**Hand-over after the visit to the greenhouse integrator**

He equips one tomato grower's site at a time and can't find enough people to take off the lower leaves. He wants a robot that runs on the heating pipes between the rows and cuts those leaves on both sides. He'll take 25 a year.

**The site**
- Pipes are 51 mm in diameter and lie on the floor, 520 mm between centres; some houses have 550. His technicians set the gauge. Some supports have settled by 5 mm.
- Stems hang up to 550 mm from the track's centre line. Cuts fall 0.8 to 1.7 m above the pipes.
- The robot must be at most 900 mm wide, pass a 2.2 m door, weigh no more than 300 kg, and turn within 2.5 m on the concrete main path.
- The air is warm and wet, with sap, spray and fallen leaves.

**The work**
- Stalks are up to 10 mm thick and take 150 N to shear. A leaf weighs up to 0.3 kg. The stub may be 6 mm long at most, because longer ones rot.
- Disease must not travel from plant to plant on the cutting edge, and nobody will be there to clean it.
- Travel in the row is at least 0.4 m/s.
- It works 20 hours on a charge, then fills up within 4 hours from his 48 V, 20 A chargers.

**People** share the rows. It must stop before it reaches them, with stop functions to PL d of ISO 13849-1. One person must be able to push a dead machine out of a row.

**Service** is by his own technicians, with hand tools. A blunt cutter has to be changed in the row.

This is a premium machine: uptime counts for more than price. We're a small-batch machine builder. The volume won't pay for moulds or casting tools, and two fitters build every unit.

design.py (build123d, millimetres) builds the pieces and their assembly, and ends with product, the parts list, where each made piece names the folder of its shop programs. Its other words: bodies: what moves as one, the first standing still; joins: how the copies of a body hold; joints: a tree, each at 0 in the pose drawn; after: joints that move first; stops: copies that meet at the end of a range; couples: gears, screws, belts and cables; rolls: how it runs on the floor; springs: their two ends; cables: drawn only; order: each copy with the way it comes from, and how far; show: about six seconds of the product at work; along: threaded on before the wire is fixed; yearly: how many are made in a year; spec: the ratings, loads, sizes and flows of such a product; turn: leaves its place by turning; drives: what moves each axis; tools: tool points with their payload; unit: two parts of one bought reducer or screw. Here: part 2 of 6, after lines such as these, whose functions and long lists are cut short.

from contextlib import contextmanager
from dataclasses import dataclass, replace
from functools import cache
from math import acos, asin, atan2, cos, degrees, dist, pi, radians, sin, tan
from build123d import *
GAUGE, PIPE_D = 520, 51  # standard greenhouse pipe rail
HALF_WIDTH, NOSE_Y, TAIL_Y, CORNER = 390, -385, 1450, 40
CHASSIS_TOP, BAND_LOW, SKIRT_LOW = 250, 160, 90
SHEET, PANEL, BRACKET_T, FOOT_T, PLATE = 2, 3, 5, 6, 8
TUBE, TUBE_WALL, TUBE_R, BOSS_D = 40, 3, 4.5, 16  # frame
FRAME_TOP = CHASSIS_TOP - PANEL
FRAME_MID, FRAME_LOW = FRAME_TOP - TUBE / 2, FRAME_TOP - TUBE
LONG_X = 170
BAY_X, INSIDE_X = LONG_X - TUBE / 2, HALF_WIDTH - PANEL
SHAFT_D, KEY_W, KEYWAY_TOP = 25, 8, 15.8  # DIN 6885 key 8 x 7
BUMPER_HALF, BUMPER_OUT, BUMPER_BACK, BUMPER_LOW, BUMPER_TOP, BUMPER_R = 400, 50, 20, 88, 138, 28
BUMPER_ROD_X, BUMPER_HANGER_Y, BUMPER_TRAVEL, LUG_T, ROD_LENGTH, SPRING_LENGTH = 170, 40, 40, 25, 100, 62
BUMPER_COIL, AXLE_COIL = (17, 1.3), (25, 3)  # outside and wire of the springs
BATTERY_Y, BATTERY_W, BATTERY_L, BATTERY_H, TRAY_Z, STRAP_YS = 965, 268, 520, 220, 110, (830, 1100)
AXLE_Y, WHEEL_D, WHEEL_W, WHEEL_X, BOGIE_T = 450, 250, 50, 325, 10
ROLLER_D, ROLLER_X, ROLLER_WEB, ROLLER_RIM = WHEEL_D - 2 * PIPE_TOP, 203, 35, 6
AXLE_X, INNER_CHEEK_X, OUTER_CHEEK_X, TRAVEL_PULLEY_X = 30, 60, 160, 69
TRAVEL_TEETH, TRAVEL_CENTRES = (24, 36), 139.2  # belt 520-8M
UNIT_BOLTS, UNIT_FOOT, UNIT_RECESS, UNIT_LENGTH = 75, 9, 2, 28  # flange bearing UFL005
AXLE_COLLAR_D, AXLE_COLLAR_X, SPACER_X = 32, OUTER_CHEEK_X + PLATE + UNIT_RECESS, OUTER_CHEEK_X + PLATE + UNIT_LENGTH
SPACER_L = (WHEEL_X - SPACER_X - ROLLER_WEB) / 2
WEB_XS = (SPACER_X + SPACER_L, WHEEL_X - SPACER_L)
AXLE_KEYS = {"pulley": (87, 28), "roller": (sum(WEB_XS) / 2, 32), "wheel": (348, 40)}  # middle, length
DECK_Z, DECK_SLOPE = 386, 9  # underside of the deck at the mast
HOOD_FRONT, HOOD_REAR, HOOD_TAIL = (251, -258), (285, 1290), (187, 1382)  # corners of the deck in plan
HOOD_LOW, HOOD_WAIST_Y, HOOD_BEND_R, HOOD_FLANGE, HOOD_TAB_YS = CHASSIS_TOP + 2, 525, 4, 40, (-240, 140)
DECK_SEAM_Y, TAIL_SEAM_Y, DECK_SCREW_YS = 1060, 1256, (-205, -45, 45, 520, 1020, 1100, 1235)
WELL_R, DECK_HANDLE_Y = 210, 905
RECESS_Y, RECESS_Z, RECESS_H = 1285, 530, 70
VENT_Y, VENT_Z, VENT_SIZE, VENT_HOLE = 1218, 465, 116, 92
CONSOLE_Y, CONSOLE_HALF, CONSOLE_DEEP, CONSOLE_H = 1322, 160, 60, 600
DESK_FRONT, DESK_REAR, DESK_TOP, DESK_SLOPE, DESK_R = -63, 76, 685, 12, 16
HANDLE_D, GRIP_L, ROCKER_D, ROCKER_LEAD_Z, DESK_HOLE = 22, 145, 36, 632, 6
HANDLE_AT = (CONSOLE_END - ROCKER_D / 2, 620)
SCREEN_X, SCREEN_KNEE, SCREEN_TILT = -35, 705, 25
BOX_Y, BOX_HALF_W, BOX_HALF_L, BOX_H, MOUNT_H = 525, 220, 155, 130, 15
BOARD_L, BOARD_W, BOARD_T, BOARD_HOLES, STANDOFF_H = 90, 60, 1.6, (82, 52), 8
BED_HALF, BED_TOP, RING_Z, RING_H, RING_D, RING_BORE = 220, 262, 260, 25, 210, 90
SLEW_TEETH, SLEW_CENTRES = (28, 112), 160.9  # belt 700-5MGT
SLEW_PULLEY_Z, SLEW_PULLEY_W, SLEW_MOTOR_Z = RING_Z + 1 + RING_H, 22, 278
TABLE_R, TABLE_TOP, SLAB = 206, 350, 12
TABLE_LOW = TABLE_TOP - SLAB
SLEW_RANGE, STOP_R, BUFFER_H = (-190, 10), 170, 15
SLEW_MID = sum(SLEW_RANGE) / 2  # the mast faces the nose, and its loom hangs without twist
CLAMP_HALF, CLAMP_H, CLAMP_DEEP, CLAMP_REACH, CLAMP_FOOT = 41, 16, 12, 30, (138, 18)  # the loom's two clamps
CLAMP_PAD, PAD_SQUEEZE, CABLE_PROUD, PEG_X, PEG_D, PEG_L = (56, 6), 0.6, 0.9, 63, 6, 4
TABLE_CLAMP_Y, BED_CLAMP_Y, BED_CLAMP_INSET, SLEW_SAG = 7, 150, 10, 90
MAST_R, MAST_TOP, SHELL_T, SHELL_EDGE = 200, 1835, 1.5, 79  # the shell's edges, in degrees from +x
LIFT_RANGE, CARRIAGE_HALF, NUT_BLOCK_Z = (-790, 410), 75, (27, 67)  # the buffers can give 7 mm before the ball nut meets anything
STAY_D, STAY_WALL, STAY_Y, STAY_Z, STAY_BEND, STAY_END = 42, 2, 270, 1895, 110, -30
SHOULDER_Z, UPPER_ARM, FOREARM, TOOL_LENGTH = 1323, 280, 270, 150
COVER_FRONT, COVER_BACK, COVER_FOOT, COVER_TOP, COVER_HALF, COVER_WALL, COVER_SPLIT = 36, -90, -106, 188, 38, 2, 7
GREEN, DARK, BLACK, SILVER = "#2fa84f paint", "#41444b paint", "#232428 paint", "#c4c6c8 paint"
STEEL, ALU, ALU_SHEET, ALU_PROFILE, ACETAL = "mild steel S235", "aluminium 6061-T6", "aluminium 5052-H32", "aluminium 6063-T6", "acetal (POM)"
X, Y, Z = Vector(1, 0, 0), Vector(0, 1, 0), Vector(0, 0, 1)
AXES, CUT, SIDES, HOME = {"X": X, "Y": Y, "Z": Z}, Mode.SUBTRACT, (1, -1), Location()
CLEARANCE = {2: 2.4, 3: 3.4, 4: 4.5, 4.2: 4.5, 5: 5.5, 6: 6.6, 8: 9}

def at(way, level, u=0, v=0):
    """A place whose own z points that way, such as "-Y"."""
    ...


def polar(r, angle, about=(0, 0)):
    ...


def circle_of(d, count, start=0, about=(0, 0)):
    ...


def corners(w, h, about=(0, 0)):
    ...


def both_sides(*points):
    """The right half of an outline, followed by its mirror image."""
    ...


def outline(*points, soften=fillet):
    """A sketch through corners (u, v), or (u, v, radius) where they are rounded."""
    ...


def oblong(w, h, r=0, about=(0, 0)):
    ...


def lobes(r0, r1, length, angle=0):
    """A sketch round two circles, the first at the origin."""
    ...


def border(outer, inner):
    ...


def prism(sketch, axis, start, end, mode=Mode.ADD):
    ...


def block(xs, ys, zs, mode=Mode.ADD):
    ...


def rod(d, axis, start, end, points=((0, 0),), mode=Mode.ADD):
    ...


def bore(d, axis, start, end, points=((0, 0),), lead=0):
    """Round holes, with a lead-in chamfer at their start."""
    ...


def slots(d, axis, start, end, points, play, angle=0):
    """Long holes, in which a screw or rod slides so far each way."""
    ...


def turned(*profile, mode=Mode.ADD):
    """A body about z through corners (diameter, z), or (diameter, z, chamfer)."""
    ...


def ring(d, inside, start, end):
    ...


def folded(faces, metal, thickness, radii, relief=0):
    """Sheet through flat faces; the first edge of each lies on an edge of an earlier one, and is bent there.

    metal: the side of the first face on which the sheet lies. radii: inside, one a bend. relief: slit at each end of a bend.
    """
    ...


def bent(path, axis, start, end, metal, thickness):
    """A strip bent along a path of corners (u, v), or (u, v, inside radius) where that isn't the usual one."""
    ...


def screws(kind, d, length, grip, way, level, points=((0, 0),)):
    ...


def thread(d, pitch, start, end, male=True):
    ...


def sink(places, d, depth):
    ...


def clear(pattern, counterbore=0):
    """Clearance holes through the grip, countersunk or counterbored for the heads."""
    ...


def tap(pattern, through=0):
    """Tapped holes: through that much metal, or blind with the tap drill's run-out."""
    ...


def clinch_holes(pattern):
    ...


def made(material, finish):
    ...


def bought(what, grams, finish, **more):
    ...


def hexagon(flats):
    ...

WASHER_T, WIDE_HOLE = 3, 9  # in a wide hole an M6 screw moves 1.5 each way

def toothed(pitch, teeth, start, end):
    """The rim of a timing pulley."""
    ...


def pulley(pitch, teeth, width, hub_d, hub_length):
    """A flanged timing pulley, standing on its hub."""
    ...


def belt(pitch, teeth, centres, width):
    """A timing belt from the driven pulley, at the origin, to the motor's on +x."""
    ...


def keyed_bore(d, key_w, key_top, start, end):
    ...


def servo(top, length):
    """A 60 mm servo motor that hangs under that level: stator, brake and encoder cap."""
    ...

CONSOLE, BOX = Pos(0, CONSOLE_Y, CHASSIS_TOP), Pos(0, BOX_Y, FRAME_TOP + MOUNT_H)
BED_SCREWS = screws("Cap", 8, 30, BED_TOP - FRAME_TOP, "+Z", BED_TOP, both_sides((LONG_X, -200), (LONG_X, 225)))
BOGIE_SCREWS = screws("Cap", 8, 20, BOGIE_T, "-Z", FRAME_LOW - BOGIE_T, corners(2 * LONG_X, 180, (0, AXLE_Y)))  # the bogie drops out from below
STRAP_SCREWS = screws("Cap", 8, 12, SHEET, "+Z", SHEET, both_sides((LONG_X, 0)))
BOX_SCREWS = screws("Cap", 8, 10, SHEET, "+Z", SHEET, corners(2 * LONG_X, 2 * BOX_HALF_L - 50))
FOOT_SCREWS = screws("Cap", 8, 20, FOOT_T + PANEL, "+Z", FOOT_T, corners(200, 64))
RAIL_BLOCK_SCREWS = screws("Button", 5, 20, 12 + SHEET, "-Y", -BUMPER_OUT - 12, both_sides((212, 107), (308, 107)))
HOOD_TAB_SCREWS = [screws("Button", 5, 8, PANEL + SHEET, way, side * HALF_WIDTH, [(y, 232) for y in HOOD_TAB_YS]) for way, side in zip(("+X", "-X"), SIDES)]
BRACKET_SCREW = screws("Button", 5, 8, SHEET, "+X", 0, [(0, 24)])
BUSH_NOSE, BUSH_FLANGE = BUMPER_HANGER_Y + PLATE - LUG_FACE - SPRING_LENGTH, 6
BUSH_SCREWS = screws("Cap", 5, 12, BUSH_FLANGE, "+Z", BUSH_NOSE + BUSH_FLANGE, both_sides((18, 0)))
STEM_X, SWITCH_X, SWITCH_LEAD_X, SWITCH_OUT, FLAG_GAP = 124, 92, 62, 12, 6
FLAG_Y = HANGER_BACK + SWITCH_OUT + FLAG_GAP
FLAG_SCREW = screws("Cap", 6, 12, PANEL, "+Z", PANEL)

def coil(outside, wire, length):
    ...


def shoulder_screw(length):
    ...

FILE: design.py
@made(ALU, GREEN)
def make_bumper_lug():
    with BuildPart() as part:
        ring(30, 10, 0, LUG_T)  # tapped M10
    return part.part


@made(ALU, GREEN)
def make_bumper_stem():
    with BuildPart() as part:
        rod(16, "Z", SHEET - BUMPER_OUT - FLAG_Y, 0)
        tap(FLAG_SCREW)
    return part.part


@made(STEEL, "zinc steel")
def make_bumper_flag():
    """One at each side. Its switch loses it within 4 mm of a square push, or 9 mm at the corner; a lost flag or a broken lead stops the robot too."""
    with BuildPart() as part:
        prism(lobes(10, 14, STEM_X - SWITCH_X), "Z", 0, PANEL)
        clear(FLAG_SCREW)
    return part.part


@made("PA12", "#2b2c30 plastic")
def make_bumper_bush():
    """Its bore is flared sideways only: pushed at a corner, the bumper swings and doesn't jam."""
    length = ROD_LENGTH - SPRING_LENGTH
    with BuildPart() as part:
        turned((0, 0), (19.5, 0, 0.5), (19.5, BUSH_NOSE), (22, BUSH_NOSE), (22, length, 0.5), (0, length))
        prism(oblong(50, 26, 8), "Z", BUSH_NOSE, BUSH_NOSE + BUSH_FLANGE)
        loft([Pos(-flare, 0, z) * lobes(6.2, 6.2, 2 * flare) for z, flare in ((0, 1.7), (length / 2, 0.15), (length, 1.7))], ruled=True, mode=CUT)
        clear(BUSH_SCREWS)
    return part.part


@made("stainless spring steel 301", "stainless steel")
def make_bumper_spring():
    return coil(*BUMPER_COIL, SPRING_LENGTH)


@bought("shoulder screw ISO 7379 12 x 100, M10, stainless", 112, "stainless steel", threads=thread(10, 1.5, 0, -16))
def make_bumper_rod():
    return shoulder_screw(ROD_LENGTH)


def rail_block(side):
    """Sweeps fallen leaves off the pipe ahead of the wheel."""
    with BuildPart() as part:
        prism(outline((177, 85, 2), (320, 85, 2), (320, 121, 4), (207, 121, 4)), "Y", -BUMPER_OUT - 12, -BUMPER_OUT)
        prism(oblong(80, 18, 3, (GAUGE / 2, 96)), "Y", -BUMPER_OUT - 20, -BUMPER_OUT - 12)
        clear(RAIL_BLOCK_SCREWS)
        if side < 0:
            mirror(about=Plane.YZ, mode=Mode.REPLACE)
    return part.part


@made(ACETAL, "#34353c plastic")
def make_right_rail_block():
    return rail_block(1)


@made(ACETAL, "#34353c plastic")
def make_left_rail_block():
    return rail_block(-1)


# ======================================================================== Travel drive: the left half is the right one turned round
BOGIE = Pos(0, AXLE_Y, WHEEL_D / 2)
HALVES = {"right": BOGIE, "left": BOGIE * Rot(0, 0, 180)}
CHEEK_TOP = FRAME_LOW - BOGIE_T - WHEEL_D / 2
AXLE_END, GEARBOX_SQUARE, GEARBOX_FLANGE, CHEEK_END = WHEEL_X + WHEEL_W - 1, 90, 10, 188


def on_axle(x, y=0):
    """A place on the axle or the motor's shaft, with its key underneath."""
    return at("+X", x, y) * Rot(0, 0, -90)


TRAVEL_MOTOR, OUTER_UNIT, INNER_UNIT = on_axle(INNER_CHEEK_X, TRAVEL_CENTRES), at("+X", OUTER_CHEEK_X + PLATE), at("-X", INNER_CHEEK_X) * Rot(0, 0, 90)
UNIT_SCREWS = screws("Cap", 8, 20, UNIT_FOOT, "+Z", UNIT_FOOT, circle_of(UNIT_BOLTS, 2))
UNIT_SET_SCREW = screws("Set", 5, 6, 0, "+X", SHAFT_D / 2 + 6, [(0, UNIT_LENGTH - 4)])
INNER_UNIT_SCREWS = screws("Cap", 8, 30, PLATE + UNIT_FOOT, "+X", INNER_CHEEK_X + PLATE, circle_of(UNIT_BOLTS, 2, 90))
TRAVEL_MOTOR_SCREWS = screws("Cap", 6, 25, GEARBOX_FLANGE + PLATE, "-Z", -GEARBOX_FLANGE, circle_of(100, 4, 45))  # slackened from the motor's side to tension the belt
MOTOR_PULLEY_SCREW = screws("Set", 5, 8, 0, "+X", 20.5, [(0, 5)])
AXLE_PULLEY_SCREW = screws("Set", 5, 12, 0, "+Y", SHAFT_D / 2 + 12, [(0, 5)]).on(Rot(0, 0, 180))
BELT_GUARD_X = TRAVEL_PULLEY_X + 38
BELT_GUARD_BOSSES = [(78, -18), (78, 18)]  # inside the belt's loop
BELT_GUARD_SCREWS = screws("Cap", 5, 12, 5, "+X", INNER_CHEEK_X + PLATE + 5, BELT_GUARD_BOSSES)
WHEEL_SCREW = screws("Button", 8, 20, 5, "+X", WHEEL_X + WHEEL_W + 4)


@made(STEEL, DARK)
def make_bogie_plate():
    with BuildPart() as part:
        prism(oblong(2 * LONG_X + TUBE, 380, 30), "Z", CHEEK_TOP, CHEEK_TOP + BOGIE_T)
        for x, width in ((-114, 56), (0, 80), (114, 56)):
            prism(oblong(width, 300, 20, (x, 0)), "Z", CHEEK_TOP, CHEEK_TOP + BOGIE_T, CUT)
        clear(BOGIE_SCREWS.within(BOGIE))
    return part.part


@made(STEEL, DARK)
def make_inner_cheek():
    faces = (INNER_CHEEK_X, INNER_CHEEK_X + PLATE)
    with BuildPart() as part:
        prism(outline((-54, CHEEK_TOP), (-54, -54, 25), (CHEEK_END, -54, 10), (CHEEK_END, CHEEK_TOP)), "X", *faces)
        bore(40, "X", *faces)
        slots(80.4, "X", *faces, [(TRAVEL_CENTRES, 0)], 1.3)  # the gearbox's 80 pilot
        clear(INNER_UNIT_SCREWS)
        sink(TRAVEL_MOTOR_SCREWS.on(TRAVEL_MOTOR).below(GEARBOX_FLANGE), WIDE_HOLE, PLATE)
        tap(BELT_GUARD_SCREWS, PLATE)
    return part.part


@made(STEEL, "zinc steel")
def make_gearbox_clamp_plate():
    """Slides with the gearbox, and clamps the cheek against its flange."""
    with BuildPart() as part:
        prism(oblong(GEARBOX_SQUARE, GEARBOX_SQUARE, 9), "Z", PLATE, 2 * PLATE)
        bore(50, "Z", PLATE, 2 * PLATE)
        block((0, GEARBOX_SQUARE), (-10, 10), (PLATE, 2 * PLATE), CUT)  # the key's way to the pulley's set screw
        tap(TRAVEL_MOTOR_SCREWS, PLATE)
    return part.part


@made(STEEL, DARK)
def make_outer_cheek():
    faces = (OUTER_CHEEK_X, OUTER_CHEEK_X + PLATE)
    with BuildPart() as part:
        prism(outline(*both_sides((52, -56, 30), (70, CHEEK_TOP))), "X", *faces)
        bore(40, "X", *faces)
        bore(16, "X", *faces, circle_of(UNIT_BOLTS, 2, 90))  # the driver's way to the inner bearing's screws
        tap(UNIT_SCREWS.on(OUTER_UNIT), PLATE)
    return part.part


FLANGE_UNIT = "sealed flange bearing unit UFL005, 25 bore"


@bought(FLANGE_UNIT, 160, "zinc steel")
def make_flange_bearing():
    with BuildPart() as part:
        for angle in (0, 180):
            prism(lobes(29, 10, UNIT_BOLTS / 2, angle), "Z", 0, UNIT_FOOT)
        rod(56, "Z", 0, 19)
        bore(34.2, "Z", 0, 19)
        clear(UNIT_SCREWS)
    return part.part


@bought(FLANGE_UNIT, 80, "steel", threads=UNIT_SET_SCREW.threads(6))
def make_flange_bearing_ring():
    with BuildPart() as part:
        turned((SHAFT_D, UNIT_RECESS, 1), (34, UNIT_RECESS), (34, 19.2), (37, 19.2), (37, UNIT_LENGTH), (SHAFT_D, UNIT_LENGTH))
        tap(UNIT_SET_SCREW, 8)
    return part.part


TRAVEL_GEARMOTOR = "servo gearmotor 48 V 400 W with hand-release brake and safety encoder, planetary 20:1, size 80 with a 90 flange"
TRAVEL_SOCKET, RELEASE_LUG = (-46, -18, -92), (0, 58, -208)


@bought(TRAVEL_GEARMOTOR, 3900, BLACK)
def make_travel_motor():
    with BuildPart() as part:
        turned((0, -85), (80, -85, 4), (80, 3, 0.5), (0, 3))
        prism(oblong(GEARBOX_SQUARE, GEARBOX_SQUARE, 6), "Z", -GEARBOX_FLANGE, 0)
        bore(20.2, "Z", -30, 3)
        servo(-85, 150)
        rod(14, "X", TRAVEL_SOCKET[0], -20, [TRAVEL_SOCKET[1:]])  # keyed socket
        for z in (RELEASE_LUG[2], RELEASE_LUG[2] + 35):
            block((-6, 6), (29, RELEASE_LUG[1] + 6), (z, z + 3))  # the Bowden cable's abutment, and the brake's lever, drawn fast
        clear(TRAVEL_MOTOR_SCREWS)
    return part.part


@bought(TRAVEL_GEARMOTOR, 200, "steel")
def make_travel_motor_shaft():
    with BuildPart() as part:
        turned((0, -30), (20, -30), (20, 40, 1), (0, 40))
        block((0, 12.5), (-3, 3), (8, 36))
    return part.part


@bought("timing pulley HTD 8M, 24 teeth, 20 bore with keyway", 450, "blackened steel", threads=MOTOR_PULLEY_SCREW.threads(7.7))
def make_travel_motor_pulley():
    with BuildPart() as part:
        pulley(8, TRAVEL_TEETH[0], 22, 41, 10)
        keyed_bore(20, 6, 12.8, 0, 34)
        tap(MOTOR_PULLEY_SCREW, 9)
    return part.part


@bought("timing pulley HTD 8M, 36 teeth, 25 bore with keyway", 1050, "blackened steel", threads=AXLE_PULLEY_SCREW.threads(12))
def make_axle_pulley():
    with BuildPart() as part:
        pulley(8, TRAVEL_TEETH[1], 22, 49, 10)
        keyed_bore(SHAFT_D, KEY_W, KEYWAY_TOP, 0, 34)
        bore(SHAFT_D, "Z", 34, 0, lead=1)
        tap(AXLE_PULLEY_SCREW, 14)
    return part.part


@bought("carbon-cord timing belt 520-8M-21, 2400 N working pull", 60, "black rubber", material="rubber")
def make_travel_belt():
    with BuildPart() as part:
        belt(8, TRAVEL_TEETH, TRAVEL_CENTRES, 21)
    return part.part


@made("PA12", "#2b2c30 plastic")
def make_belt_guard():
    """Keeps fingers, twine and fallen leaves out of the travel belt."""
    cheek, roof = INNER_CHEEK_X + PLATE, BELT_GUARD_X - COVER_WALL
    plan = lambda half, end, r: outline((-half, -half, half - 2), (end, -half, r), (end, half, r), (-half, half, half - 2))
    with BuildPart() as part:
        prism(plan(52, CHEEK_END, 10), "X", cheek, BELT_GUARD_X)
        fillet(part.edges().group_by(Axis.X)[-1], COVER_WALL)
        prism(plan(52 - COVER_WALL, CHEEK_END - COVER_WALL, 10 - COVER_WALL), "X", cheek, roof, CUT)
        rod(14, "X", cheek, roof, BELT_GUARD_BOSSES)
        clear(BELT_GUARD_SCREWS, 40)
        prism(lobes(14, 14, 60, 180), "X", cheek, BELT_GUARD_X, CUT)  # it goes on past the fitted axle
    return part.part


def key_shape(middle, length, mode=Mode.ADD, shaft=SHAFT_D):
    """A DIN 6885 key in the +x side of its shaft."""
    width, sunk, proud = {12: (4, 2.5, 1.5), SHAFT_D: (KEY_W, 4, 3)}[shaft]
    prism(Pos(0, middle - (length - width) / 2) * lobes(width / 2, width / 2, length - width, 90), "X", shaft / 2 - sunk, shaft / 2 + proud, mode)


@bought("parallel key DIN 6885 A 8 x 7 x 28", 12, "steel")
def make_pulley_key():
    with BuildPart() as part:
        key_shape(0, AXLE_KEYS["pulley"][1])
    return part.part


@bought("parallel key DIN 6885 A 8 x 7 x 32", 14, "steel")
def make_roller_key():
    with BuildPart() as part:
        key_shape(0, AXLE_KEYS["roller"][1])
    return part.part


@bought("parallel key DIN 6885 A 8 x 7 x 40", 17, "steel")
def make_wheel_key():
    with BuildPart() as part:
        key_shape(0, AXLE_KEYS["wheel"][1])
    return part.part


@made("alloy steel 42CrMo4", "blackened steel")
def make_drive_axle():
    """It ends 1 short of its washer, so the end screw clamps wheel, spacers, roller and the outer bearing's ring against its collar."""
    journal, back = SHAFT_D - 0.03, AXLE_COLLAR_X - 10
    with BuildPart() as part:
        turned((0, AXLE_X), (journal, AXLE_X, 1), (journal, back), (AXLE_COLLAR_D, back, 0.5), (AXLE_COLLAR_D, AXLE_COLLAR_X, 0.5), (journal, AXLE_COLLAR_X), (journal, AXLE_END, 1), (0, AXLE_END))
        fillet(part.edges().filter_by(GeomType.CIRCLE).filter_by_position(Axis.Z, back - 1, AXLE_COLLAR_X + 1).group_by(SortBy.RADIUS)[0], 1)
        for middle, length in AXLE_KEYS.values():
            key_shape(middle, length, CUT)
        tap(WHEEL_SCREW.within(on_axle(0)))
    return part.part


@made("stainless steel 304", "stainless steel")
def make_axle_spacer():
    with BuildPart() as part:
        ring(32, 26, 0, SPACER_L)
    return part.part


@made("steel C45", "zinc steel")
def make_drive_roller():
    """Plain, with its web over the pipe at the 520 and 550 gauges; 420 and 600 need running gear made to order."""
    (near, far), hollow = WEB_XS, ROLLER_D - 2 * ROLLER_RIM
    with BuildPart() as part:
        turned((hollow, ROLLER_X, 1), (ROLLER_D, ROLLER_X, 2), (ROLLER_D, WHEEL_X, 2), (hollow, WHEEL_X, 1), (hollow, far, 3), (SHAFT_D, far, 0.5), (SHAFT_D, near, 0.5), (hollow, near, 3))
        keyed_bore(SHAFT_D, KEY_W, KEYWAY_TOP, near, far)
    return part.part


@bought("drive wheel 250 x 50, polyurethane on aluminium, 25 bore with keyway", 3000, "#b8742c plastic")
def make_floor_wheel():
    with BuildPart() as part:
        half = [(0, 0), (60, 0), (66, 17), (206, 17), (214, 1), (WHEEL_D, 1, 4)]
        turned(*half, *[(p[0], WHEEL_W - p[1], *p[2:]) for p in reversed(half)])
        keyed_bore(SHAFT_D, KEY_W, KEYWAY_TOP, 0, WHEEL_W)
    return part.part


@bought("shaft end washer 9 x 36 x 4", 30, "zinc steel")
def make_end_washer():
    with BuildPart() as part:
        ring(36, 9, 0, 4)
    return part.part


# ======================================================================== Battery and electrical box
BATTERY_TOP, PAD_T = TRAY_Z + SHEET + BATTERY_H, 4
LID_SCREWS = screws("Button", 4, 8, 2 * SHEET, "+Z", BOX_H + SHEET, corners(2 * BOX_HALF_W + 26, 220))
CASE_SCREWS = screws("Button", 4, 8, SHEET, "-Z", -SHEET, [(0, -18), (0, 18)])
BOARD_SCREWS = screws("Cap", 3, 6, BOARD_T, "+Z", BOARD_T, corners(*BOARD_HOLES))
BOARD_PLUGS = {"bus in": (-18, BOARD_W / 2, 90), "bus out": (-BOARD_L / 2, 0, 180),  # x, y, and the way that the mouth faces
               **{f"input {k + 1}": (12.5 * k - 3, BOARD_W / 2, 90) for k in range(3)}, **{f"output {k + 1}": (BOARD_L / 2, 11 * k - 11, 0) for k in range(3)}}
BOX_BOARD = Pos(110, 75, SHEET + STANDOFF_H) * Rot(0, 0, 180)
DRIVE_XS = {"slew": -130, "left": -85, "right": 85, "lift": 130}

BOX_UNITS = {"Servo drive": [(x, -60) for x in DRIVE_XS.values()], "Control converter": [(-30, -60)], "Computer converter": [(30, -60)],
             "Safety relay": [(185, -60)], "Tilt sensor": [(-185, -60)], "Contactor": [(-62, 80), (-158, 80)], "Fuse holder": [(-13, 80)],
             "Precharge resistor": [(-110, 80)], "Arm fuse": [(-202, 80)], "Power relay": [(23, 80)]}
GROMMET_HOLE, PORT_ZS = 20, (45, 105)
FRONT_PORTS = [(x, PORT_ZS[0]) for x in (*DRIVE_XS.values(), 185)] + [(x, PORT_ZS[1]) for x in (107, -107, 197)]
REAR_PORTS = [(185, PORT_ZS[0]), (191, PORT_ZS[1]), (-150, PORT_ZS[1])]
SIDE_PORTS = [(y, 90) for y in (20, 50, 80)]
LOOM_X = 242  # the looms pass beside the battery, which lifts out freely


@bought("LiFePO4 battery 51.2 V 80 Ah with management board, protection, thermistors and a 40 A fuse", 40000, "#2a3f66 plastic")
def make_battery():
    with BuildPart() as part:
        prism(oblong(BATTERY_W, BATTERY_H, 6, (0, BATTERY_H / 2)), "Y", -BATTERY_L / 2, BATTERY_L / 2)
        block((-110, -10), (-20, 20), (BATTERY_H, BATTERY_H + 48))  # keyed power socket
    return part.part


@made(STEEL, "zinc steel")
def make_battery_strap():
    half = BATTERY_W / 2 + 1.5
    with BuildPart() as part:
        bent(both_sides((LONG_X + 14, 0), (half, 0), (half, BATTERY_TOP + PAD_T - FRAME_TOP)), "Y", -20, 20, Z, SHEET)
        clear(STRAP_SCREWS)
    return part.part


@bought("self-adhesive EPDM foam strip 36 x 6, 240 long", 8, "black rubber", material="foam")
def make_strap_pad():
    with BuildPart() as part:
        prism(oblong(240, 36), "Z", PAD_T - 6, PAD_T)  # the strap squeezes it by a third
    return part.part


@bought("rubber mount 30 x 15, M8 stud and M8 socket", 35, "black rubber", threads=thread(8, 1.25, 0, -12) + thread(8, 1.25, MOUNT_H, MOUNT_H - 10, False))
def make_rubber_mount():
    with BuildPart() as part:
        turned((0, -12), (8, -12, 0.6), (8, 0), (30, 0), (30, MOUNT_H), (8, MOUNT_H), (8, MOUNT_H - 10), (0, MOUNT_H - 10))
    return part.part


@made(ALU_SHEET, "aluminium")
def make_electrical_box():
    """Its walls meet at the corners; the reliefs under them drain it."""
    w, l, gap, seam = BOX_HALF_W, BOX_HALF_L, 6, SHEET + 0.3
    wall = lambda half, top: [(gap - half, 0), *both_sides((half - gap, 0), (half - gap, gap), (half - seam, gap), (half - seam, top))[:-1]]
    faces = [[(x, y, 0) for x, y in corners(2 * w, 2 * l)]]
    for s in SIDES:
        faces.append([(s * w, y, z) for y, z in wall(l, BOX_H - SHEET)])
        faces.append([(s * x, y, BOX_H - SHEET) for x, y in ((w, seam - l), (w, l - seam), (w + 24, l - seam), (w + 24, seam - l))])
        faces.append([(x, s * l, z) for x, z in wall(w, BOX_H)])
    with BuildPart() as part:
        folded(faces, Z, SHEET, [SHEET] * 6)
        clear(BOX_SCREWS)
        clear(CASE_SCREWS.on(*[Pos(*p, SHEET) for points in BOX_UNITS.values() for p in points]))
        sink(BOARD_SCREWS.on(BOX_BOARD).below(BOARD_T + STANDOFF_H), 4.2, SHEET)
        bore(GROMMET_HOLE, "Y", -l, SHEET - l, FRONT_PORTS)
        bore(GROMMET_HOLE, "Y", l - SHEET, l, REAR_PORTS)
        bore(GROMMET_HOLE, "X", w - SHEET, w, SIDE_PORTS)
        bore(GROMMET_HOLE, "X", -w, SHEET - w, SIDE_PORTS)
        clinch_holes(LID_SCREWS)
    return part.part


@made(ALU_SHEET, "aluminium")
def make_box_lid():
    with BuildPart() as part:
        bent(both_sides((BOX_HALF_L + 3, BOX_H - 12), (BOX_HALF_L + 3, BOX_H)), "X", -BOX_HALF_W - 24, BOX_HALF_W + 24, Y, SHEET)
        clear(LID_SCREWS)
    return part.part


def grommet(inside, hole, wall):
    with BuildPart() as part:
        turned((inside, -2), (hole + 4, -2), (hole + 4, 0), (hole, 0), (hole, wall), (1.07 * hole, wall), (hole - 1, wall + 3), (inside, wall + 3))
    return part.part


@bought("rubber grommet 14 in a 20 hole", 3, "black rubber", material="rubber EPDM")
def make_grommet():
    return grommet(14, GROMMET_HOLE, SHEET)


@bought("rubber grommet 8 in a 20 hole, for 8 mm plate", 4, "black rubber", material="rubber EPDM")
def make_hanger_grommet():
    return grommet(8, GROMMET_HOLE, PLATE)


@bought("self-adhesive loom clip 36 x 20", 6, "black plastic", material="PA6")
def make_loom_clip():
    with BuildPart() as part:
        prism(outline(*both_sides((20, 0), (20, 24, 4))), "Y", -10, 10)
        prism(oblong(36, 20, 2, (0, 12)), "Y", -10, 10, CUT)
    return part.part


@bought("STANDOFF M3x10", 0.5, "zinc steel")
def make_clinch_standoff():
    with BuildPart() as part:
        ring(4.2, 3, 0, SHEET + STANDOFF_H)
    return part.part


@made("FR4", "green")
def make_switching_board():
    """CAN node with three switched 24 V outputs, which can reverse to open the castors' latching locks, and three switch inputs; one in the base, one in the mast."""
    with BuildPart() as part:
        prism(oblong(BOARD_L, BOARD_W), "Z", 0, BOARD_T)
        bore(3.2, "Z", 0, BOARD_T, corners(*BOARD_HOLES))
    return part.part


def cased(w, l, h, fins=0):
    """A bought unit in its case, with a plug socket at each end and two tapped holes underneath."""
    with BuildPart() as part:
        prism(oblong(w, l - 12, 2), "Z", 0, h)
        block((-0.4 * w, 0.4 * w), (-l / 2, l / 2), (0.25 * h, 0.85 * h))
        for k in range(fins):
            x = w * ((k + 1) / (fins + 1) - 0.5)
            block((x - 2, x + 2), (6 - l / 2, l / 2 - 6), (0.88 * h, h), CUT)
        tap(CASE_SCREWS)
    return part.part


@bought("servo drive 48 V 15 A (30 A peak), CANopen, safe torque off, brake and encoder outputs", 380, "#30343a paint", threads=CASE_SCREWS.threads())
def make_servo_drive():
    return cased(35, 110, 75, 3)


@bought("DC converter 48 V to 24 V 200 W", 400, "aluminium", threads=CASE_SCREWS.threads())
def make_control_converter():
    return cased(52, 110, 40, 5)


@bought("DC converter 48 V to 12 V 120 W", 350, "aluminium", threads=CASE_SCREWS.threads())
def make_computer_converter():
    return cased(52, 110, 36, 5)


@bought("configurable safety relay 24 V, PL d: 24 inputs, 6 safe outputs, speed monitor, manual or automatic restart for each input, CANopen", 300, "#e6c21e plastic", threads=CASE_SCREWS.threads())
def make_safety_relay():
    return cased(45, 110, 80)


@bought("power relay module 48 V: self-holding 10 A relay with off delay, and 30 A charge relay", 140, "black plastic", threads=CASE_SCREWS.threads())
def make_power_relay():
    return cased(30, 70, 50)


@bought("tilt sensor 24 V, two axes, CANopen", 80, "black plastic", threads=CASE_SCREWS.threads())
def make_tilt_sensor():
    return cased(36, 64, 24)


@bought("DC contactor 100 A with mirror contact, coil 24 V", 430, "black plastic", threads=CASE_SCREWS.threads())
def make_contactor():
    return cased(56, 70, 60)


@bought("fuse holder 80 V with main fuse 30 A, charge fuse 25 A and branch fuse 7.5 A", 130, "black plastic", threads=CASE_SCREWS.threads())
def make_fuse_holder():
    return cased(30, 70, 60)


@bought("fuse holder 80 V with fuse 20 A", 50, "black plastic", threads=CASE_SCREWS.threads())
def make_arm_fuse():
    return cased(20, 70, 36)


@bought("precharge resistor 47 ohm 50 W with relay", 70, "brass", threads=CASE_SCREWS.threads())
def make_precharge_resistor():
    return cased(28, 64, 20)


@bought("fanless vision and motion computer 12 V 60 W, CAN, three camera links, four inputs", 2200, "#30343a paint", threads=CASE_SCREWS.threads())
def make_computer():
    return cased(200, 150, 65, 15)


@bought("4G router 12 V 5 W", 150, "aluminium", threads=CASE_SCREWS.threads())
def make_router():
    return cased(84, 70, 25)


# ======================================================================== Console
DESK = Pos(0, DESK_FRONT, DESK_TOP) * Rot(-DESK_SLOPE, 0, 0)
SCREEN = Pos(SCREEN_X, DESK_FRONT, SCREEN_KNEE) * Rot(SCREEN_TILT - 90, 0, 0)  # its -y runs up the slope
DOOR_FACE = CONSOLE_DEEP + SHEET
DOOR_SCREWS = screws("Button", 4, 8, 2 * SHEET, "+Y", DOOR_FACE, corners(262, 520, (0, 290)))
CHEEK_SCREWS = [screws("Button", 6, 12, PANEL + SHEET, way, side * (CONSOLE_HALF + PANEL), both_sides((38, CONSOLE_H - 18))) for way, side in zip(("+X", "-X"), SIDES)]
HANDLE_SCREWS = [screws("Button", 6, 16, PANEL, way, side * (CONSOLE_HALF + PANEL), [HANDLE_AT]) for way, side in zip(("+X", "-X"), SIDES)]
SCREEN_SCREWS = screws("Button", 4, 10, BRACKET_T, "-Z", -BRACKET_T, corners(75, 50, (0, -45)))
SCREEN_FOOT_SCREWS = screws("Button", 5, 10, BRACKET_T + SHEET, "-Y", DESK_FRONT - BRACKET_T, corners(70, 26, (SCREEN_X, CONSOLE_H + 36)))
CONSOLE_UNITS = {"Computer": at("+Y", SHEET - CONSOLE_DEEP, 0, 265), "Router": at("+Y", SHEET - CONSOLE_DEEP, 0, 52)}
DESK_CONTROLS = {name: DESK * Pos(x, 92, 0) for name, x in (("Reset button", 72), ("Mode selector", 16), ("Stop button", -36))}
DOOR_CONTROLS = {name: at("+Y", DOOR_FACE, x, z) for name, x, z in (("Power buttons", 92, 432), ("Start button", 52, 430), ("Stop button", 10, 430), ("Panel handle", 0, 545))}
PANEL_HOLE = 22.5  # IEC 60947 pilot devices
RECESSES = [Pos(side * CONSOLE_HALF, RECESS_Y, RECESS_Z) * Rot(0, 90 - 90 * side, 0) for side in SIDES]
RECESS_SCREWS = screws("Button", 4, 8, PANEL + SHEET, "+X", PANEL, [(45, -22), (45, 22)])
RECESS_SEATS = [at("+Y", PANEL, x, 0) for x in (29, 74)]
EAR_SCREW = screws("Button", 5, 16, 2 * PANEL, "+Z", PANEL, [(0, 26)])  # keeps a switch from turning with its key


def cable_window(more=0):
    return oblong(260 + 2 * more, 54 + 2 * more, 15 + more, (0, 120))  # under the hood


@bought("rubber edge channel for 2 mm sheet, 600 long", 20, "black rubber", material="rubber EPDM")
def make_window_grommet():
    faces = (-CONSOLE_DEEP - 1.5, SHEET + 1.5 - CONSOLE_DEEP)
    with BuildPart() as part:
        prism(cable_window(5), "Y", *faces)
        prism(cable_window(6), "Y", -CONSOLE_DEEP, SHEET - CONSOLE_DEEP, CUT)
        prism(cable_window(), "Y", *faces)
        prism(cable_window(-1.5), "Y", *faces, CUT)
    return part.part


@made(STEEL, DARK)
def make_pedestal():
    with BuildPart() as part:
        bent(both_sides((120, CONSOLE_DEEP), (CONSOLE_HALF, CONSOLE_DEEP), (CONSOLE_HALF, -CONSOLE_DEEP)), "Z", 0, CONSOLE_H, -Y, SHEET)
        prism(cable_window(), "Y", -CONSOLE_DEEP, SHEET - CONSOLE_DEEP, CUT)
        clear(CASE_SCREWS.on(*CONSOLE_UNITS.values()))
        for pattern in (DOOR_SCREWS, *CHEEK_SCREWS, RECESS_SCREWS.on(*RECESSES).within(CONSOLE)):
            clinch_holes(pattern)
    return part.part


@made(STEEL, DARK)
def make_pedestal_foot():
    with BuildPart() as part:
        prism(oblong(2 * (CONSOLE_HALF - SHEET), 2 * (CONSOLE_DEEP - SHEET), 5), "Z", 0, FOOT_T)
        prism(oblong(150, 70, 15), "Z", 0, FOOT_T, CUT)
        clear(FOOT_SCREWS)
    return part.part


@made(ALU_SHEET, "#b4b2ae paint")
def make_console_door():
    with BuildPart() as part:
        prism(oblong(280, CONSOLE_H - 10, 3, (0, CONSOLE_H / 2 + 3)), "Y", CONSOLE_DEEP, DOOR_FACE)
        sink(DOOR_CONTROLS.values(), PANEL_HOLE, SHEET)
        clear(DOOR_SCREWS)
    return part.part


def desk_height(y):
    return DESK_TOP - (y - DESK_FRONT) * tan(radians(DESK_SLOPE))


@made(STEEL, DARK)
def make_desk():
    low = CONSOLE_H + 1
    with BuildPart() as part:
        bent([(DESK_FRONT + 28, low), (DESK_FRONT, low), (DESK_FRONT, DESK_TOP, DESK_R), (DESK_REAR, desk_height(DESK_REAR)), (DESK_REAR, low + 14), (DOOR_FACE + 1, low)],
             "X", -CONSOLE_HALF, CONSOLE_HALF, Z, SHEET)
        sink(DESK_CONTROLS.values(), PANEL_HOLE, SHEET)
        clinch_holes(SCREEN_FOOT_SCREWS)
        bore(DESK_HOLE, "Y", DESK_REAR - SHEET, DESK_REAR + SHEET, [(0, ROCKER_LEAD_Z)])
        bore(GROMMET_HOLE, "Y", DESK_FRONT, DESK_FRONT + SHEET, [(SCREEN_X + 72, CONSOLE_H + 36)])
    return part.part


@made(STEEL, DARK)
def make_desk_cheek():
    low, tip = CONSOLE_H - 35, HANDLE_AT[0] + 15  # the rubber grips stand proud of it
    with BuildPart() as part:
        prism(outline((DESK_FRONT, low, 3), (64, low, 10), (tip, 603, 15), (tip, desk_height(tip), 15), (DESK_FRONT, DESK_TOP, DESK_R + SHEET)), "X", 0, PANEL)
        clear(CHEEK_SCREWS[0].within(Pos(CONSOLE_HALF, 0, 0)))
        clear(HANDLE_SCREWS[0].within(Pos(CONSOLE_HALF, 0, 0)))
    return part.part


@made(ALU, "#2b2c30 anodised")
def make_handle_bar():
    with BuildPart() as part:
        rod(HANDLE_D, "X", -CONSOLE_HALF, CONSOLE_HALF)
        for pattern in HANDLE_SCREWS:
            tap(pattern.within(Pos(0, *HANDLE_AT)))
    return part.part


@bought("ribbed handlebar grip 22 x 145, open ends", 55, "#5c6068 rubber", material="rubber")
def make_handle_grip():
    with BuildPart() as part:
        ribs = [p for z in range(8, GRIP_L - 8, 12) for p in ((29, z), (32, z + 2), (32, z + 7), (29, z + 9))]
        turned((HANDLE_D - 0.5, 0), (29, 0), *ribs, (29, GRIP_L), (HANDLE_D - 0.5, GRIP_L))  # it stretches over the bar
    return part.part


@bought("clamp-on thumb rocker for a 22 bar, forward and back, hold to run, 24 V", 45, "#2b2c30 plastic")
def make_drive_rocker():
    with BuildPart() as part:
        rod(ROCKER_D, "X", -12, 12)
        for angle in (70, -70):
            prism(lobes(14, 4, 28, angle), "X", -8, 8)
        bore(HANDLE_D, "X", -12, 12)
    return part.part


@bought("rubber grommet 3.5 in a 6 hole, for 2 mm sheet", 0.3, "black rubber", material="rubber EPDM")
def make_desk_grommet():
    return grommet(3.5, DESK_HOLE, SHEET)


@made(STEEL, DARK)
def make_screen_bracket():
    with BuildPart() as part:
        knee = (DESK_FRONT, SCREEN_KNEE)
        bent([(DESK_FRONT, CONSOLE_H + 10), knee, polar(85, 90 + SCREEN_TILT, knee)], "X", SCREEN_X - 50, SCREEN_X + 50, -Y, BRACKET_T)
        clear(SCREEN_FOOT_SCREWS)
        clear(SCREEN_SCREWS.on(SCREEN))
    return part.part


TOUCHSCREEN = "sealed touchscreen 7 inch, 12 V 8 W"


@bought(TOUCHSCREEN, 750, "#26272b plastic", threads=SCREEN_SCREWS.threads())
def make_touchscreen():
    with BuildPart() as part:
        prism(oblong(190, 128, 5, (0, -41)), "Z", 0, 35)
        chamfer(part.edges().group_by(Axis.Z)[-1], 2)
        prism(oblong(152, 92, 0, (0, -41)), "Z", 32, 35, CUT)
        tap(SCREEN_SCREWS)
    return part.part


@bought(TOUCHSCREEN, 70, "#a9c4e4 plastic")
def make_touchscreen_face():
    with BuildPart() as part:
        prism(oblong(152, 92, 0, (0, -41)), "Z", 32, 34)
    return part.part


NECK_THREAD = thread(22, 1.5, 0, -14)


def panel_device(*head):
    """A device for a 22.5 hole: its head's profile, its threaded neck and its contact block."""
    turned((0, -36), (20, -36), (20, -14), (22, -14), (22, 0), *head, (0, head[-1][1]))


@bought("lock ring M22 x 1.5", 3, "black plastic", threads=thread(22, 1.5, 0, 5, False))
def make_panel_nut():
    with BuildPart() as part:
        prism(hexagon(27), "Z", 0, 5)
        bore(22, "Z", 0, 5)
    return part.part


@bought("emergency stop button 22 mm, two break contacts, 24 V", 60, "#d0231c plastic", threads=NECK_THREAD)
def make_stop_button():
    with BuildPart() as part:
        panel_device((29, 0), (29, 10), (22, 10), (22, 16), (36, 18), (36, 30, 4))
    return part.part


@bought("push button 22 mm, blue, 24 V", 35, "#2b9be0 plastic", threads=NECK_THREAD)
def make_reset_button():
    with BuildPart() as part:
        panel_device((30, 0), (30, 9, 1.5), (24, 9), (24, 12, 1))
    return part.part


@bought("push button 22 mm, green, 24 V", 35, "#18b27a plastic", threads=NECK_THREAD)
def make_start_button():
    with BuildPart() as part:
        panel_device((30, 0), (30, 9, 1.5), (24, 9), (24, 14, 1))
    return part.part


@bought("selector switch 22 mm, amber, 24 V", 40, "#e8931c plastic", threads=NECK_THREAD)
def make_mode_selector():
    with BuildPart() as part:
        panel_device((30, 0), (30, 10, 1.5), (24, 10), (24, 13))
        prism(oblong(7, 24, 2), "Z", 13, 27)
    return part.part


@bought("twin on and off push button 22 mm, 24 V", 45, "#2f3a33 plastic", threads=NECK_THREAD)
def make_power_buttons():
    with BuildPart() as part:
        panel_device((26, 0), (26, 8))
        prism(oblong(30, 56, 14), "Z", 0, 10)
        rod(20, "Z", 10, 13, [(0, -14), (0, 14)])
    return part.part


@bought("flush lift handle with an M22 barrel", 50, "black plastic", threads=NECK_THREAD)
def make_panel_handle():
    with BuildPart() as part:
        prism(oblong(30, 64, 4), "Z", 0, 4)
        prism(oblong(20, 18, 2, (0, 19)), "Z", 1, 4, CUT)
        rod(22, "Z", -14, 0)
    return part.part


def switch_ear():
    prism(lobes(13, 7, EAR_SCREW.seats[0].position.Y, 90), "Z", 0, PANEL)
    sink(EAR_SCREW.seats, CLEARANCE[EAR_SCREW.d], PANEL)


@bought("battery isolator switch 100 A 60 V with red key", 110, "#d0231c plastic", threads=NECK_THREAD)
def make_isolator():
    with BuildPart() as part:
        panel_device((36, 0), (36, 6, 1), (18, 6), (18, 26))
        prism(oblong(8, 44, 3, (0, -6)), "Z", 24, 38)
        switch_ear()
    return part.part


@bought("keyed charging socket 60 V 30 A with pilot contact and cap", 70, "black plastic", threads=NECK_THREAD)
def make_charge_socket():
    with BuildPart() as part:
        panel_device((40, 0), (40, 4), (33, 4), (33, 18, 2))
        prism(border(oblong(24, 14, 6.5, (-21, 8)), oblong(21, 11, 5, (-21, 8))), "X", -2.5, 2.5)  # the cap's tether
    return part.part


@bought("key switch 22 mm, 24 V", 50, "nickel", threads=NECK_THREAD)
def make_key_switch():
    with BuildPart() as part:
        panel_device((30, 0), (30, 10, 1.5), (18, 10), (18, 18, 1))
        switch_ear()
    return part.part


@bought("pull knob for two Bowden cables, with twist lock and break contact, M22 neck", 120, "#e6c21e plastic", threads=NECK_THREAD)
def make_brake_release():
    """Opens both travel brakes without power, so that one person can roll the robot by its handle."""
    with BuildPart() as part:
        panel_device((28, 0), (28, 6, 1), (10, 6), (10, 20), (34, 22), (34, 32, 3))
    return part.part


@made("PA12", "#2b2c30 plastic")
def make_recess_box():
    half = RECESS_H / 2
    with BuildPart() as part:
        prism(outline((0, 0), (106, 0), (106, 19), (26, 94), (0, 94)), "Z", -half - PANEL, half + PANEL)
        prism(oblong(100, 120, 4, (53, PANEL + 60)), "Z", -half, half, CUT)
        sink(RECESS_SEATS, PANEL_HOLE, PANEL)
        clear(RECESS_SCREWS)
        clear(EAR_SCREW.on(RECESS_SEATS[0]))
    return part.part


# ======================================================================== Hood
DECK = Pos(0, 0, DECK_Z) * Rot(DECK_SLOPE, 0, 0)
WAIST = (INSIDE_X, HOOD_WAIST_Y)


def on_deck(x, y):
    return Vector(x, y, DECK_Z + y * tan(radians(DECK_SLOPE)))


def between(a, b, y):
    """The point of the line from a to b, in plan, that lies at y."""
    return a[0] + (b[0] - a[0]) * (y - a[1]) / (b[1] - a[1]), y


def deck_edge(y, inset=0):
    return between(HOOD_FRONT, HOOD_REAR, y)[0] - inset, y


def up_slope(x, y, *radius):
    """A point in plan, as it lies on the sloping deck."""
    return x, y / cos(radians(DECK_SLOPE)), *radius


def on_wall(a, b, y, z, side):
    """A place on an upright facet of the hood, its x pointing out."""
    lean = degrees(atan2(a[0] - b[0], b[1] - a[1]))
    return Pos(side * between(a, b, y)[0], y, z) * Rot(0, 0, lean if side > 0 else 180 - lean)


DECK_SCREWS = [screws("Button", 5, 8, 2 * SHEET, "+Z", SHEET, [up_slope(side * deck_edge(y, 20)[0], y) for y in DECK_SCREW_YS]) for side in SIDES]
HOOD_BRACKETS = [[on_wall(WAIST, HOOD_REAR, 800, CHASSIS_TOP, side), on_wall(HOOD_REAR, HOOD_TAIL, 1332, CHASSIS_TOP, side)] for side in SIDES]
VENTS = [on_wall(WAIST, HOOD_REAR, VENT_Y, VENT_Z, side) * at("+X", 0) for side in SIDES]
VENT_SCREWS = screws("Button", 4, 12, 4 + SHEET, "+Z", 4, corners(104, 104) + circle_of(104, 4))
DECK_HANDLE = Pos(*up_slope(0, DECK_HANDLE_Y), SHEET) * Rot(0, 0, 90)


def hood_side(side):
    """One sheet, creased into six facets, with a flange for the deck and two tabs behind the skirt."""
    low = lambda x, y, z=HOOD_LOW: Vector(x, y, z)
    brow, peak, tail, end = on_deck(*HOOD_FRONT), on_deck(*HOOD_REAR), on_deck(*HOOD_TAIL), on_deck(CONSOLE_HALF + 2, HOOD_TAIL[1])
    chin, cheek, waist = low(HALF_WIDTH - CORNER, NOSE_Y + SHEET), low(INSIDE_X, NOSE_Y + CORNER), low(*WAIST)
    first, last, under = HOOD_FRONT[1] + 25, HOOD_REAR[1] - 25, Z * 0.6
    faces = [[brow, waist, peak], [brow, waist, cheek], [brow, cheek, chin], [waist, peak, low(*HOOD_REAR)],
             [peak - under, low(*HOOD_REAR), low(*HOOD_TAIL), tail - under], [tail - under, low(*HOOD_TAIL), low(end.X, end.Y), end - under],
             [on_deck(*deck_edge(y, inset)) for y, inset in ((first, 0), (last, 0), (last, HOOD_FLANGE), (first, HOOD_FLANGE))],
             *[[low(INSIDE_X, y - 45), low(INSIDE_X, y + 45), low(INSIDE_X, y + 30, 220), low(INSIDE_X, y - 30, 220)] for y in HOOD_TAB_YS]]
    with BuildPart() as part:
        folded(faces, -X, SHEET, [HOOD_BEND_R] * (len(faces) - 1), relief=14)  # slits where creases meet
        with Locations(on_wall(HOOD_REAR, HOOD_TAIL, RECESS_Y + 25, RECESS_Z, 1)):
            Box(80, 160, RECESS_H, align=(Align.CENTER, Align.MIN, Align.CENTER), mode=CUT)
        extrude(VENTS[0] * Pos(0, 0, 1) * oblong(VENT_HOLE, VENT_HOLE, 4), -SHEET - 2, mode=CUT)
        clear(VENT_SCREWS.on(VENTS[0]))
        clear(BRACKET_SCREW.on(*HOOD_BRACKETS[0]))
        clinch_holes(DECK_SCREWS[0].on(DECK))
        clinch_holes(HOOD_TAB_SCREWS[0])
        if side < 0:
            mirror(about=Plane.YZ, mode=Mode.REPLACE)
    return part.part


@made(ALU_SHEET, GREEN)
def make_right_hood_side():
    return hood_side(1)


@made(ALU_SHEET, GREEN)
def make_left_hood_side():
    return hood_side(-1)


def deck_holes():
    bore(2 * WELL_R + SHEET, "Z", -1, SHEET + 1)
    for pattern in DECK_SCREWS:
        clear(pattern)


@made(ALU_SHEET, GREEN)
def make_nose_panel():
    brow, seam = up_slope(*HOOD_FRONT), up_slope(*deck_edge(-0.3))
    chin = (DECK.inverse() * Pos(HALF_WIDTH - CORNER, NOSE_Y + SHEET, HOOD_LOW)).position
    with BuildPart() as part:
        folded([both_sides((*seam, 0), (*brow, 0)), [(-brow[0], brow[1], 0), (*brow, 0), *both_sides(tuple(chin))]], Z, SHEET, [SHEET])
        deck_holes()
    return part.part


@made(ALU_SHEET, GREEN)
def make_deck_panel():
    with BuildPart() as part:
        prism(outline(*both_sides(up_slope(*deck_edge(0.3)), up_slope(*deck_edge(DECK_SEAM_Y - 0.5)))), "Z", 0, SHEET)
        prism(lobes(STAY_D / 2 + 2, STAY_D / 2 + 2, up_slope(0, STAY_Y)[1], 90), "Z", 0, SHEET, CUT)  # slides off past the stay
        sink([DECK_HANDLE], PANEL_HOLE, SHEET)
        deck_holes()
    return part.part


@made(ALU_SHEET, GREEN)
def make_tail_panel():
    with BuildPart() as part:
        prism(outline(*both_sides(up_slope(*deck_edge(DECK_SEAM_Y + 0.5)), up_slope(*deck_edge(TAIL_SEAM_Y - 0.5)), up_slope(CONSOLE_HALF, TAIL_SEAM_Y - 0.5),
                                  up_slope(CONSOLE_HALF, CONSOLE_Y - CONSOLE_DEEP - 1))), "Z", 0, SHEET)
        deck_holes()
    return part.part


@made(ALU_SHEET, GREEN)
def make_hood_cap():
    """Closes a hood side's top beside the console."""
    inner, seam = CONSOLE_HALF + 1, TAIL_SEAM_Y + 0.5
    with BuildPart() as part:
        prism(outline(*[up_slope(*p) for p in (deck_edge(seam), HOOD_REAR, HOOD_TAIL, (inner, HOOD_TAIL[1]), (inner, seam))]), "Z", -SHEET / 2, SHEET / 2)
    return part.part


def louvred(depth):
    with BuildPart() as part:
        prism(oblong(VENT_SIZE, VENT_SIZE, 5), "Z", 0, 4)
        prism(oblong(VENT_HOLE - 1, VENT_HOLE - 1, 4), "Z", -depth, 0)
        prism(oblong(78, 78, 3), "Z", -depth, 4, CUT)
        with Locations(*[Pos(0, 13 * k - 32.5, 0) * Rot(-45, 0, 0) for k in range(6)]):
            Box(80, 9, 1.5)
        clear(VENT_SCREWS)
    return part.part


@bought("filter fan 24 V 4 W for a 92 cut-out", 220, "#e8e4da plastic")
def make_filter_fan():
    return louvred(40)


@bought("outlet filter for a 92 cut-out", 70, "#e8e4da plastic")
def make_outlet_filter():
    return louvred(14)


# ======================================================================== Slew
SLEW_MOTOR, SLEW_CUP = Pos(0, SLEW_CENTRES, SLEW_MOTOR_Z), Pos(0, SLEW_CENTRES, BED_TOP)
RING_SCREWS = screws("Cap", 8, 30, 17, "+Z", RING_Z + 17, circle_of(187, 6))
TABLE_SCREWS = screws("Cap", 8, 80, TABLE_TOP - SLEW_PULLEY_Z, "+Z", TABLE_TOP, circle_of(112, 6))
CUP_GRIP = BED_TOP - FRAME_TOP + WASHER_T
CUP_SCREWS = screws("Cap", 6, 25, CUP_GRIP, "-Z", -CUP_GRIP, corners(80, 30))  # slackened from below to tension the belt
SLEW_MOTOR_SCREWS = screws("Button", 5, 12, 5, "+Z", 5, circle_of(52, 4))
SLEW_PULLEY_SCREW = screws("Set", 4, 6, 0, "+X", 15, [(0, 6)])
POST_SCREW = screws("Sunk", 6, 25, BED_TOP - FRAME_TOP, "-Z", FRAME_TOP - BED_TOP)
TABLE_POST_SCREW = screws("Sunk", 6, 25, SLAB, "-Z", -SLAB)
BUFFER_STUD = screws("Cap", 6, 10, 0, "+Z", 0)
SLEW_STOPS = [Pos(*polar(STOP_R, angle), BED_TOP) for angle in (SLEW_RANGE[0] - 10, SLEW_RANGE[1] + 10)]  # the peg meets them 1.6 degrees past the range
SLEW_PEG = at("-Z", TABLE_LOW, STOP_R)
WELL_CLIPS = [Rot(0, 0, angle) * Pos(WELL_R + SHELL_T, 0, BED_TOP) for angle in (38, 142, 218, 322)]
CLIP_SCREW = screws("Cap", 5, 12, SHEET, "+Z", SHEET, [(16, 0)])
STAY_SCREWS = screws("Cap", 8, 20, FOOT_T, "+Z", BED_TOP + FOOT_T, corners(80, 56, (0, STAY_Y)))
TABLE_CLAMP = Pos(0, TABLE_CLAMP_Y, TABLE_TOP)
BED_CLAMP = Pos(BED_HALF - BED_CLAMP_INSET + CLAMP_REACH, BED_CLAMP_Y, BED_TOP) * Rot(0, 0, SLEW_MID)  # parallel to the turntable's in the middle of the range
CLAMP_FOOT_SCREWS = screws("Cap", 6, 20, PLATE + WASHER_T, "+Z", PLATE + WASHER_T, both_sides((50, -CLAMP_REACH)))
CLAMP_PEGS = [Pos(*p) for p in both_sides((PEG_X, -CLAMP_REACH))]
JAW_YS = (CLAMP_PAD[1] - PAD_SQUEEZE, CLAMP_PAD[1] - PAD_SQUEEZE + FOOT_T)
JAW_SCREWS = screws("Tapping", 4.2, 19, FOOT_T, "+Y", JAW_YS[1], both_sides((CLAMP_HALF - 7, CLAMP_H / 2)))


@made(ALU, "aluminium")
def make_slew_bed():
    with BuildPart() as part:
        prism(outline(*both_sides((BED_HALF, -225, 20), (BED_HALF, 250, 20), (66, 250, 10), (66, 322, 10))), "Z", FRAME_TOP, BED_TOP)
        bore(RING_D + 0.05, "Z", BED_TOP, RING_Z, lead=0.5)
        bore(160, "Z", FRAME_TOP, BED_TOP)
        bore(65, "Z", FRAME_TOP, BED_TOP, [(0, SLEW_CENTRES)])
        sink(CUP_SCREWS.on(SLEW_CUP).seats, WIDE_HOLE, CUP_GRIP)
        bore(32, "Z", FRAME_TOP, BED_TOP, [(0, STAY_Y)])
        bore(9, "Z", FRAME_TOP, BED_TOP, circle_of(2 * WELL_R - 20, 6))  # drains, too small for a finger
        clear(BED_SCREWS)
        clear(POST_SCREW.on(*SLEW_STOPS))
        sink([BED_CLAMP * peg for peg in CLAMP_PEGS], CLEARANCE[PEG_D], BED_TOP - FRAME_TOP)
        for pattern in (RING_SCREWS, CLIP_SCREW.on(*WELL_CLIPS), STAY_SCREWS, CLAMP_FOOT_SCREWS.on(BED_CLAMP)):
            tap(pattern, BED_TOP - FRAME_TOP)
    return part.part


SLEWING_RING = "sealed four-point slewing bearing 90 x 210 x 25"


@bought(SLEWING_RING, 3000, "steel")
def make_slewing_outer_ring():
    with BuildPart() as part:
        turned((150, 0), (RING_D, 0, 0.5), (RING_D, RING_H, 0.5), (150, RING_H), (150, 18), (160, 13), (150, 8))
        clear(RING_SCREWS.within(Pos(0, 0, RING_Z)), 9)
    return part.part


@bought(SLEWING_RING, 1900, "steel", threads=TABLE_SCREWS.within(Pos(0, 0, RING_Z)).threads(RING_H))
def make_slewing_inner_ring():
    with BuildPart() as part:
        turned((RING_BORE, 1), (149.8, 1), (149.8, 8), (159.8, 13), (149.8, 18), (149.8, RING_H + 1), (RING_BORE, RING_H + 1, 0.5))
        tap(TABLE_SCREWS.within(Pos(0, 0, RING_Z)), RING_H)
    return part.part


@bought("timing pulley 5MGT, 112 teeth, aluminium, bored 90 and drilled", 1000, "aluminium")
def make_slew_pulley():
    with BuildPart() as part:
        toothed(5, SLEW_TEETH[1], 0, SLEW_PULLEY_W)
        bore(RING_BORE, "Z", 0, SLEW_PULLEY_W)
        clear(TABLE_SCREWS.within(Pos(0, 0, SLEW_PULLEY_Z)))
    return part.part

@made(ALU, "aluminium")
def make_slew_hub():
    pilot, low, seat = RING_BORE - 0.05, SLEW_PULLEY_Z - 6, SLEW_PULLEY_Z + SLEW_PULLEY_W
    with BuildPart() as part:
        turned((72, low, 2), (pilot, low, 1), (pilot, seat), (130, seat, 1), (130, TABLE_LOW, 1), (pilot, TABLE_LOW), (pilot, TABLE_TOP, 1), (72, TABLE_TOP, 2))
        clear(TABLE_SCREWS)
    return part.part


@made(ALU, "aluminium")
def make_slew_motor_cup():
    roof = SLEW_MOTOR_Z - BED_TOP
    with BuildPart() as part:
        turned((61, 0, 0.5), (100, 0, 0.5), (100, PLATE, 0.5), (72, PLATE), (72, roof + 5, 1), (40.05, roof + 5), (40.05, roof, 0.5), (61, roof))
        tap(CUP_SCREWS, PLATE)
        clear(SLEW_MOTOR_SCREWS.on(Pos(0, 0, roof)))
    return part.part


SLEW_GEARMOTOR = "servo gearmotor 48 V 200 W with brake and multi-turn absolute encoder, planetary 25:1, size 60"
SLEW_SOCKET = (-44, 0, -75)


@bought(SLEW_GEARMOTOR, 2300, BLACK, threads=SLEW_MOTOR_SCREWS.threads())
def make_slew_motor():
    with BuildPart() as part:
        turned((0, -62), (60, -62), (60, 0, 0.5), (40, 0), (40, 3), (14.2, 3), (14.2, -25), (0, -25))
        servo(-62, 115)
        rod(14, "X", SLEW_SOCKET[0], -20, [SLEW_SOCKET[1:]])  # keyed socket
        tap(SLEW_MOTOR_SCREWS)
    return part.part


@bought(SLEW_GEARMOTOR, 80, "steel")
def make_slew_motor_shaft():
    with BuildPart() as part:
        turned((0, -25), (14, -25), (14, 37, 0.5), (0, 37))
        block((0, 9), (-2.5, 2.5), (10, 35))
    return part.part


@bought("timing pulley 5MGT, 28 teeth, 14 bore with keyway", 90, "aluminium", threads=SLEW_PULLEY_SCREW.threads(5.7))
def make_slew_motor_pulley():
    with BuildPart() as part:
        pulley(5, SLEW_TEETH[0], 17, 30, 10)
        keyed_bore(14, 5, 9.3, 0, 29)
        tap(SLEW_PULLEY_SCREW, 7)
    return part.part


@bought("high-torque timing belt 700-5MGT-15", 40, "black rubber", material="rubber")
def make_slew_belt():
    with BuildPart() as part:
        belt(5, SLEW_TEETH, SLEW_CENTRES, 15)
    return part.part


def stop_post(height, *patterns):
    with BuildPart() as part:
        rod(20, "Z", 0, height)
        for pattern in patterns:
            tap(pattern)
    return part.part


SLEW_POST_H = TABLE_LOW - 6 - BED_TOP
LIFT_POST_H = SHOULDER_Z + LIFT_RANGE[0] - CARRIAGE_HALF - BUFFER_H - TABLE_TOP


@made(ALU, "aluminium")
def make_slew_stop_post():
    return stop_post(SLEW_POST_H, POST_SCREW)


@made(ALU, "aluminium")
def make_lift_stop_post():
    return stop_post(LIFT_POST_H, TABLE_POST_SCREW, BUFFER_STUD.on(Pos(0, 0, LIFT_POST_H)))


@bought("rubber buffer 20 x 15 with M6 stud", 12, "black rubber", threads=thread(6, 1, 0, -10))
def make_buffer():
    with BuildPart() as part:
        turned((0, -10), (6, -10, 0.5), (6, 0), (20, 0), (20, BUFFER_H, 1.5), (0, BUFFER_H))
    return part.part


@made(ALU, "aluminium")
def make_slew_stop_peg():
    return stop_post(24, TABLE_POST_SCREW)


@bought("rubber tube 19 x 30, 70 long", 35, "black rubber", material="rubber EPDM")
def make_stop_sleeve():
    with BuildPart() as part:
        ring(30, 19, 0, SLEW_POST_H)  # it stretches over its post
    return part.part


@made(ALU_SHEET, GREEN)
def make_well():
    with BuildPart() as part:
        wall = outline((WELL_R, BED_TOP), (WELL_R + SHELL_T, BED_TOP), (WELL_R + SHELL_T, DECK_Z + 50), (WELL_R, DECK_Z + 50))
        revolve(Rot(0, 0, -90) * (Plane.XZ * wall), Axis.Z, 359.9)  # its seam is welded
        split(bisect_by=Plane(DECK).offset(-0.5), keep=Keep.BOTTOM)
        prism(outline((0, 0), polar(300, 80), polar(300, 100)), "Z", BED_TOP, BED_TOP + 10, CUT)  # drain, over the motor cup's flange
    return part.part


@made(ALU_SHEET, GREEN)
def make_well_clip():
    with BuildPart() as part:
        bent([(0, 26), (0, 0), (26, 0)], "Y", -10, 10, X, SHEET)
        clear(CLIP_SCREW)
    return part.part
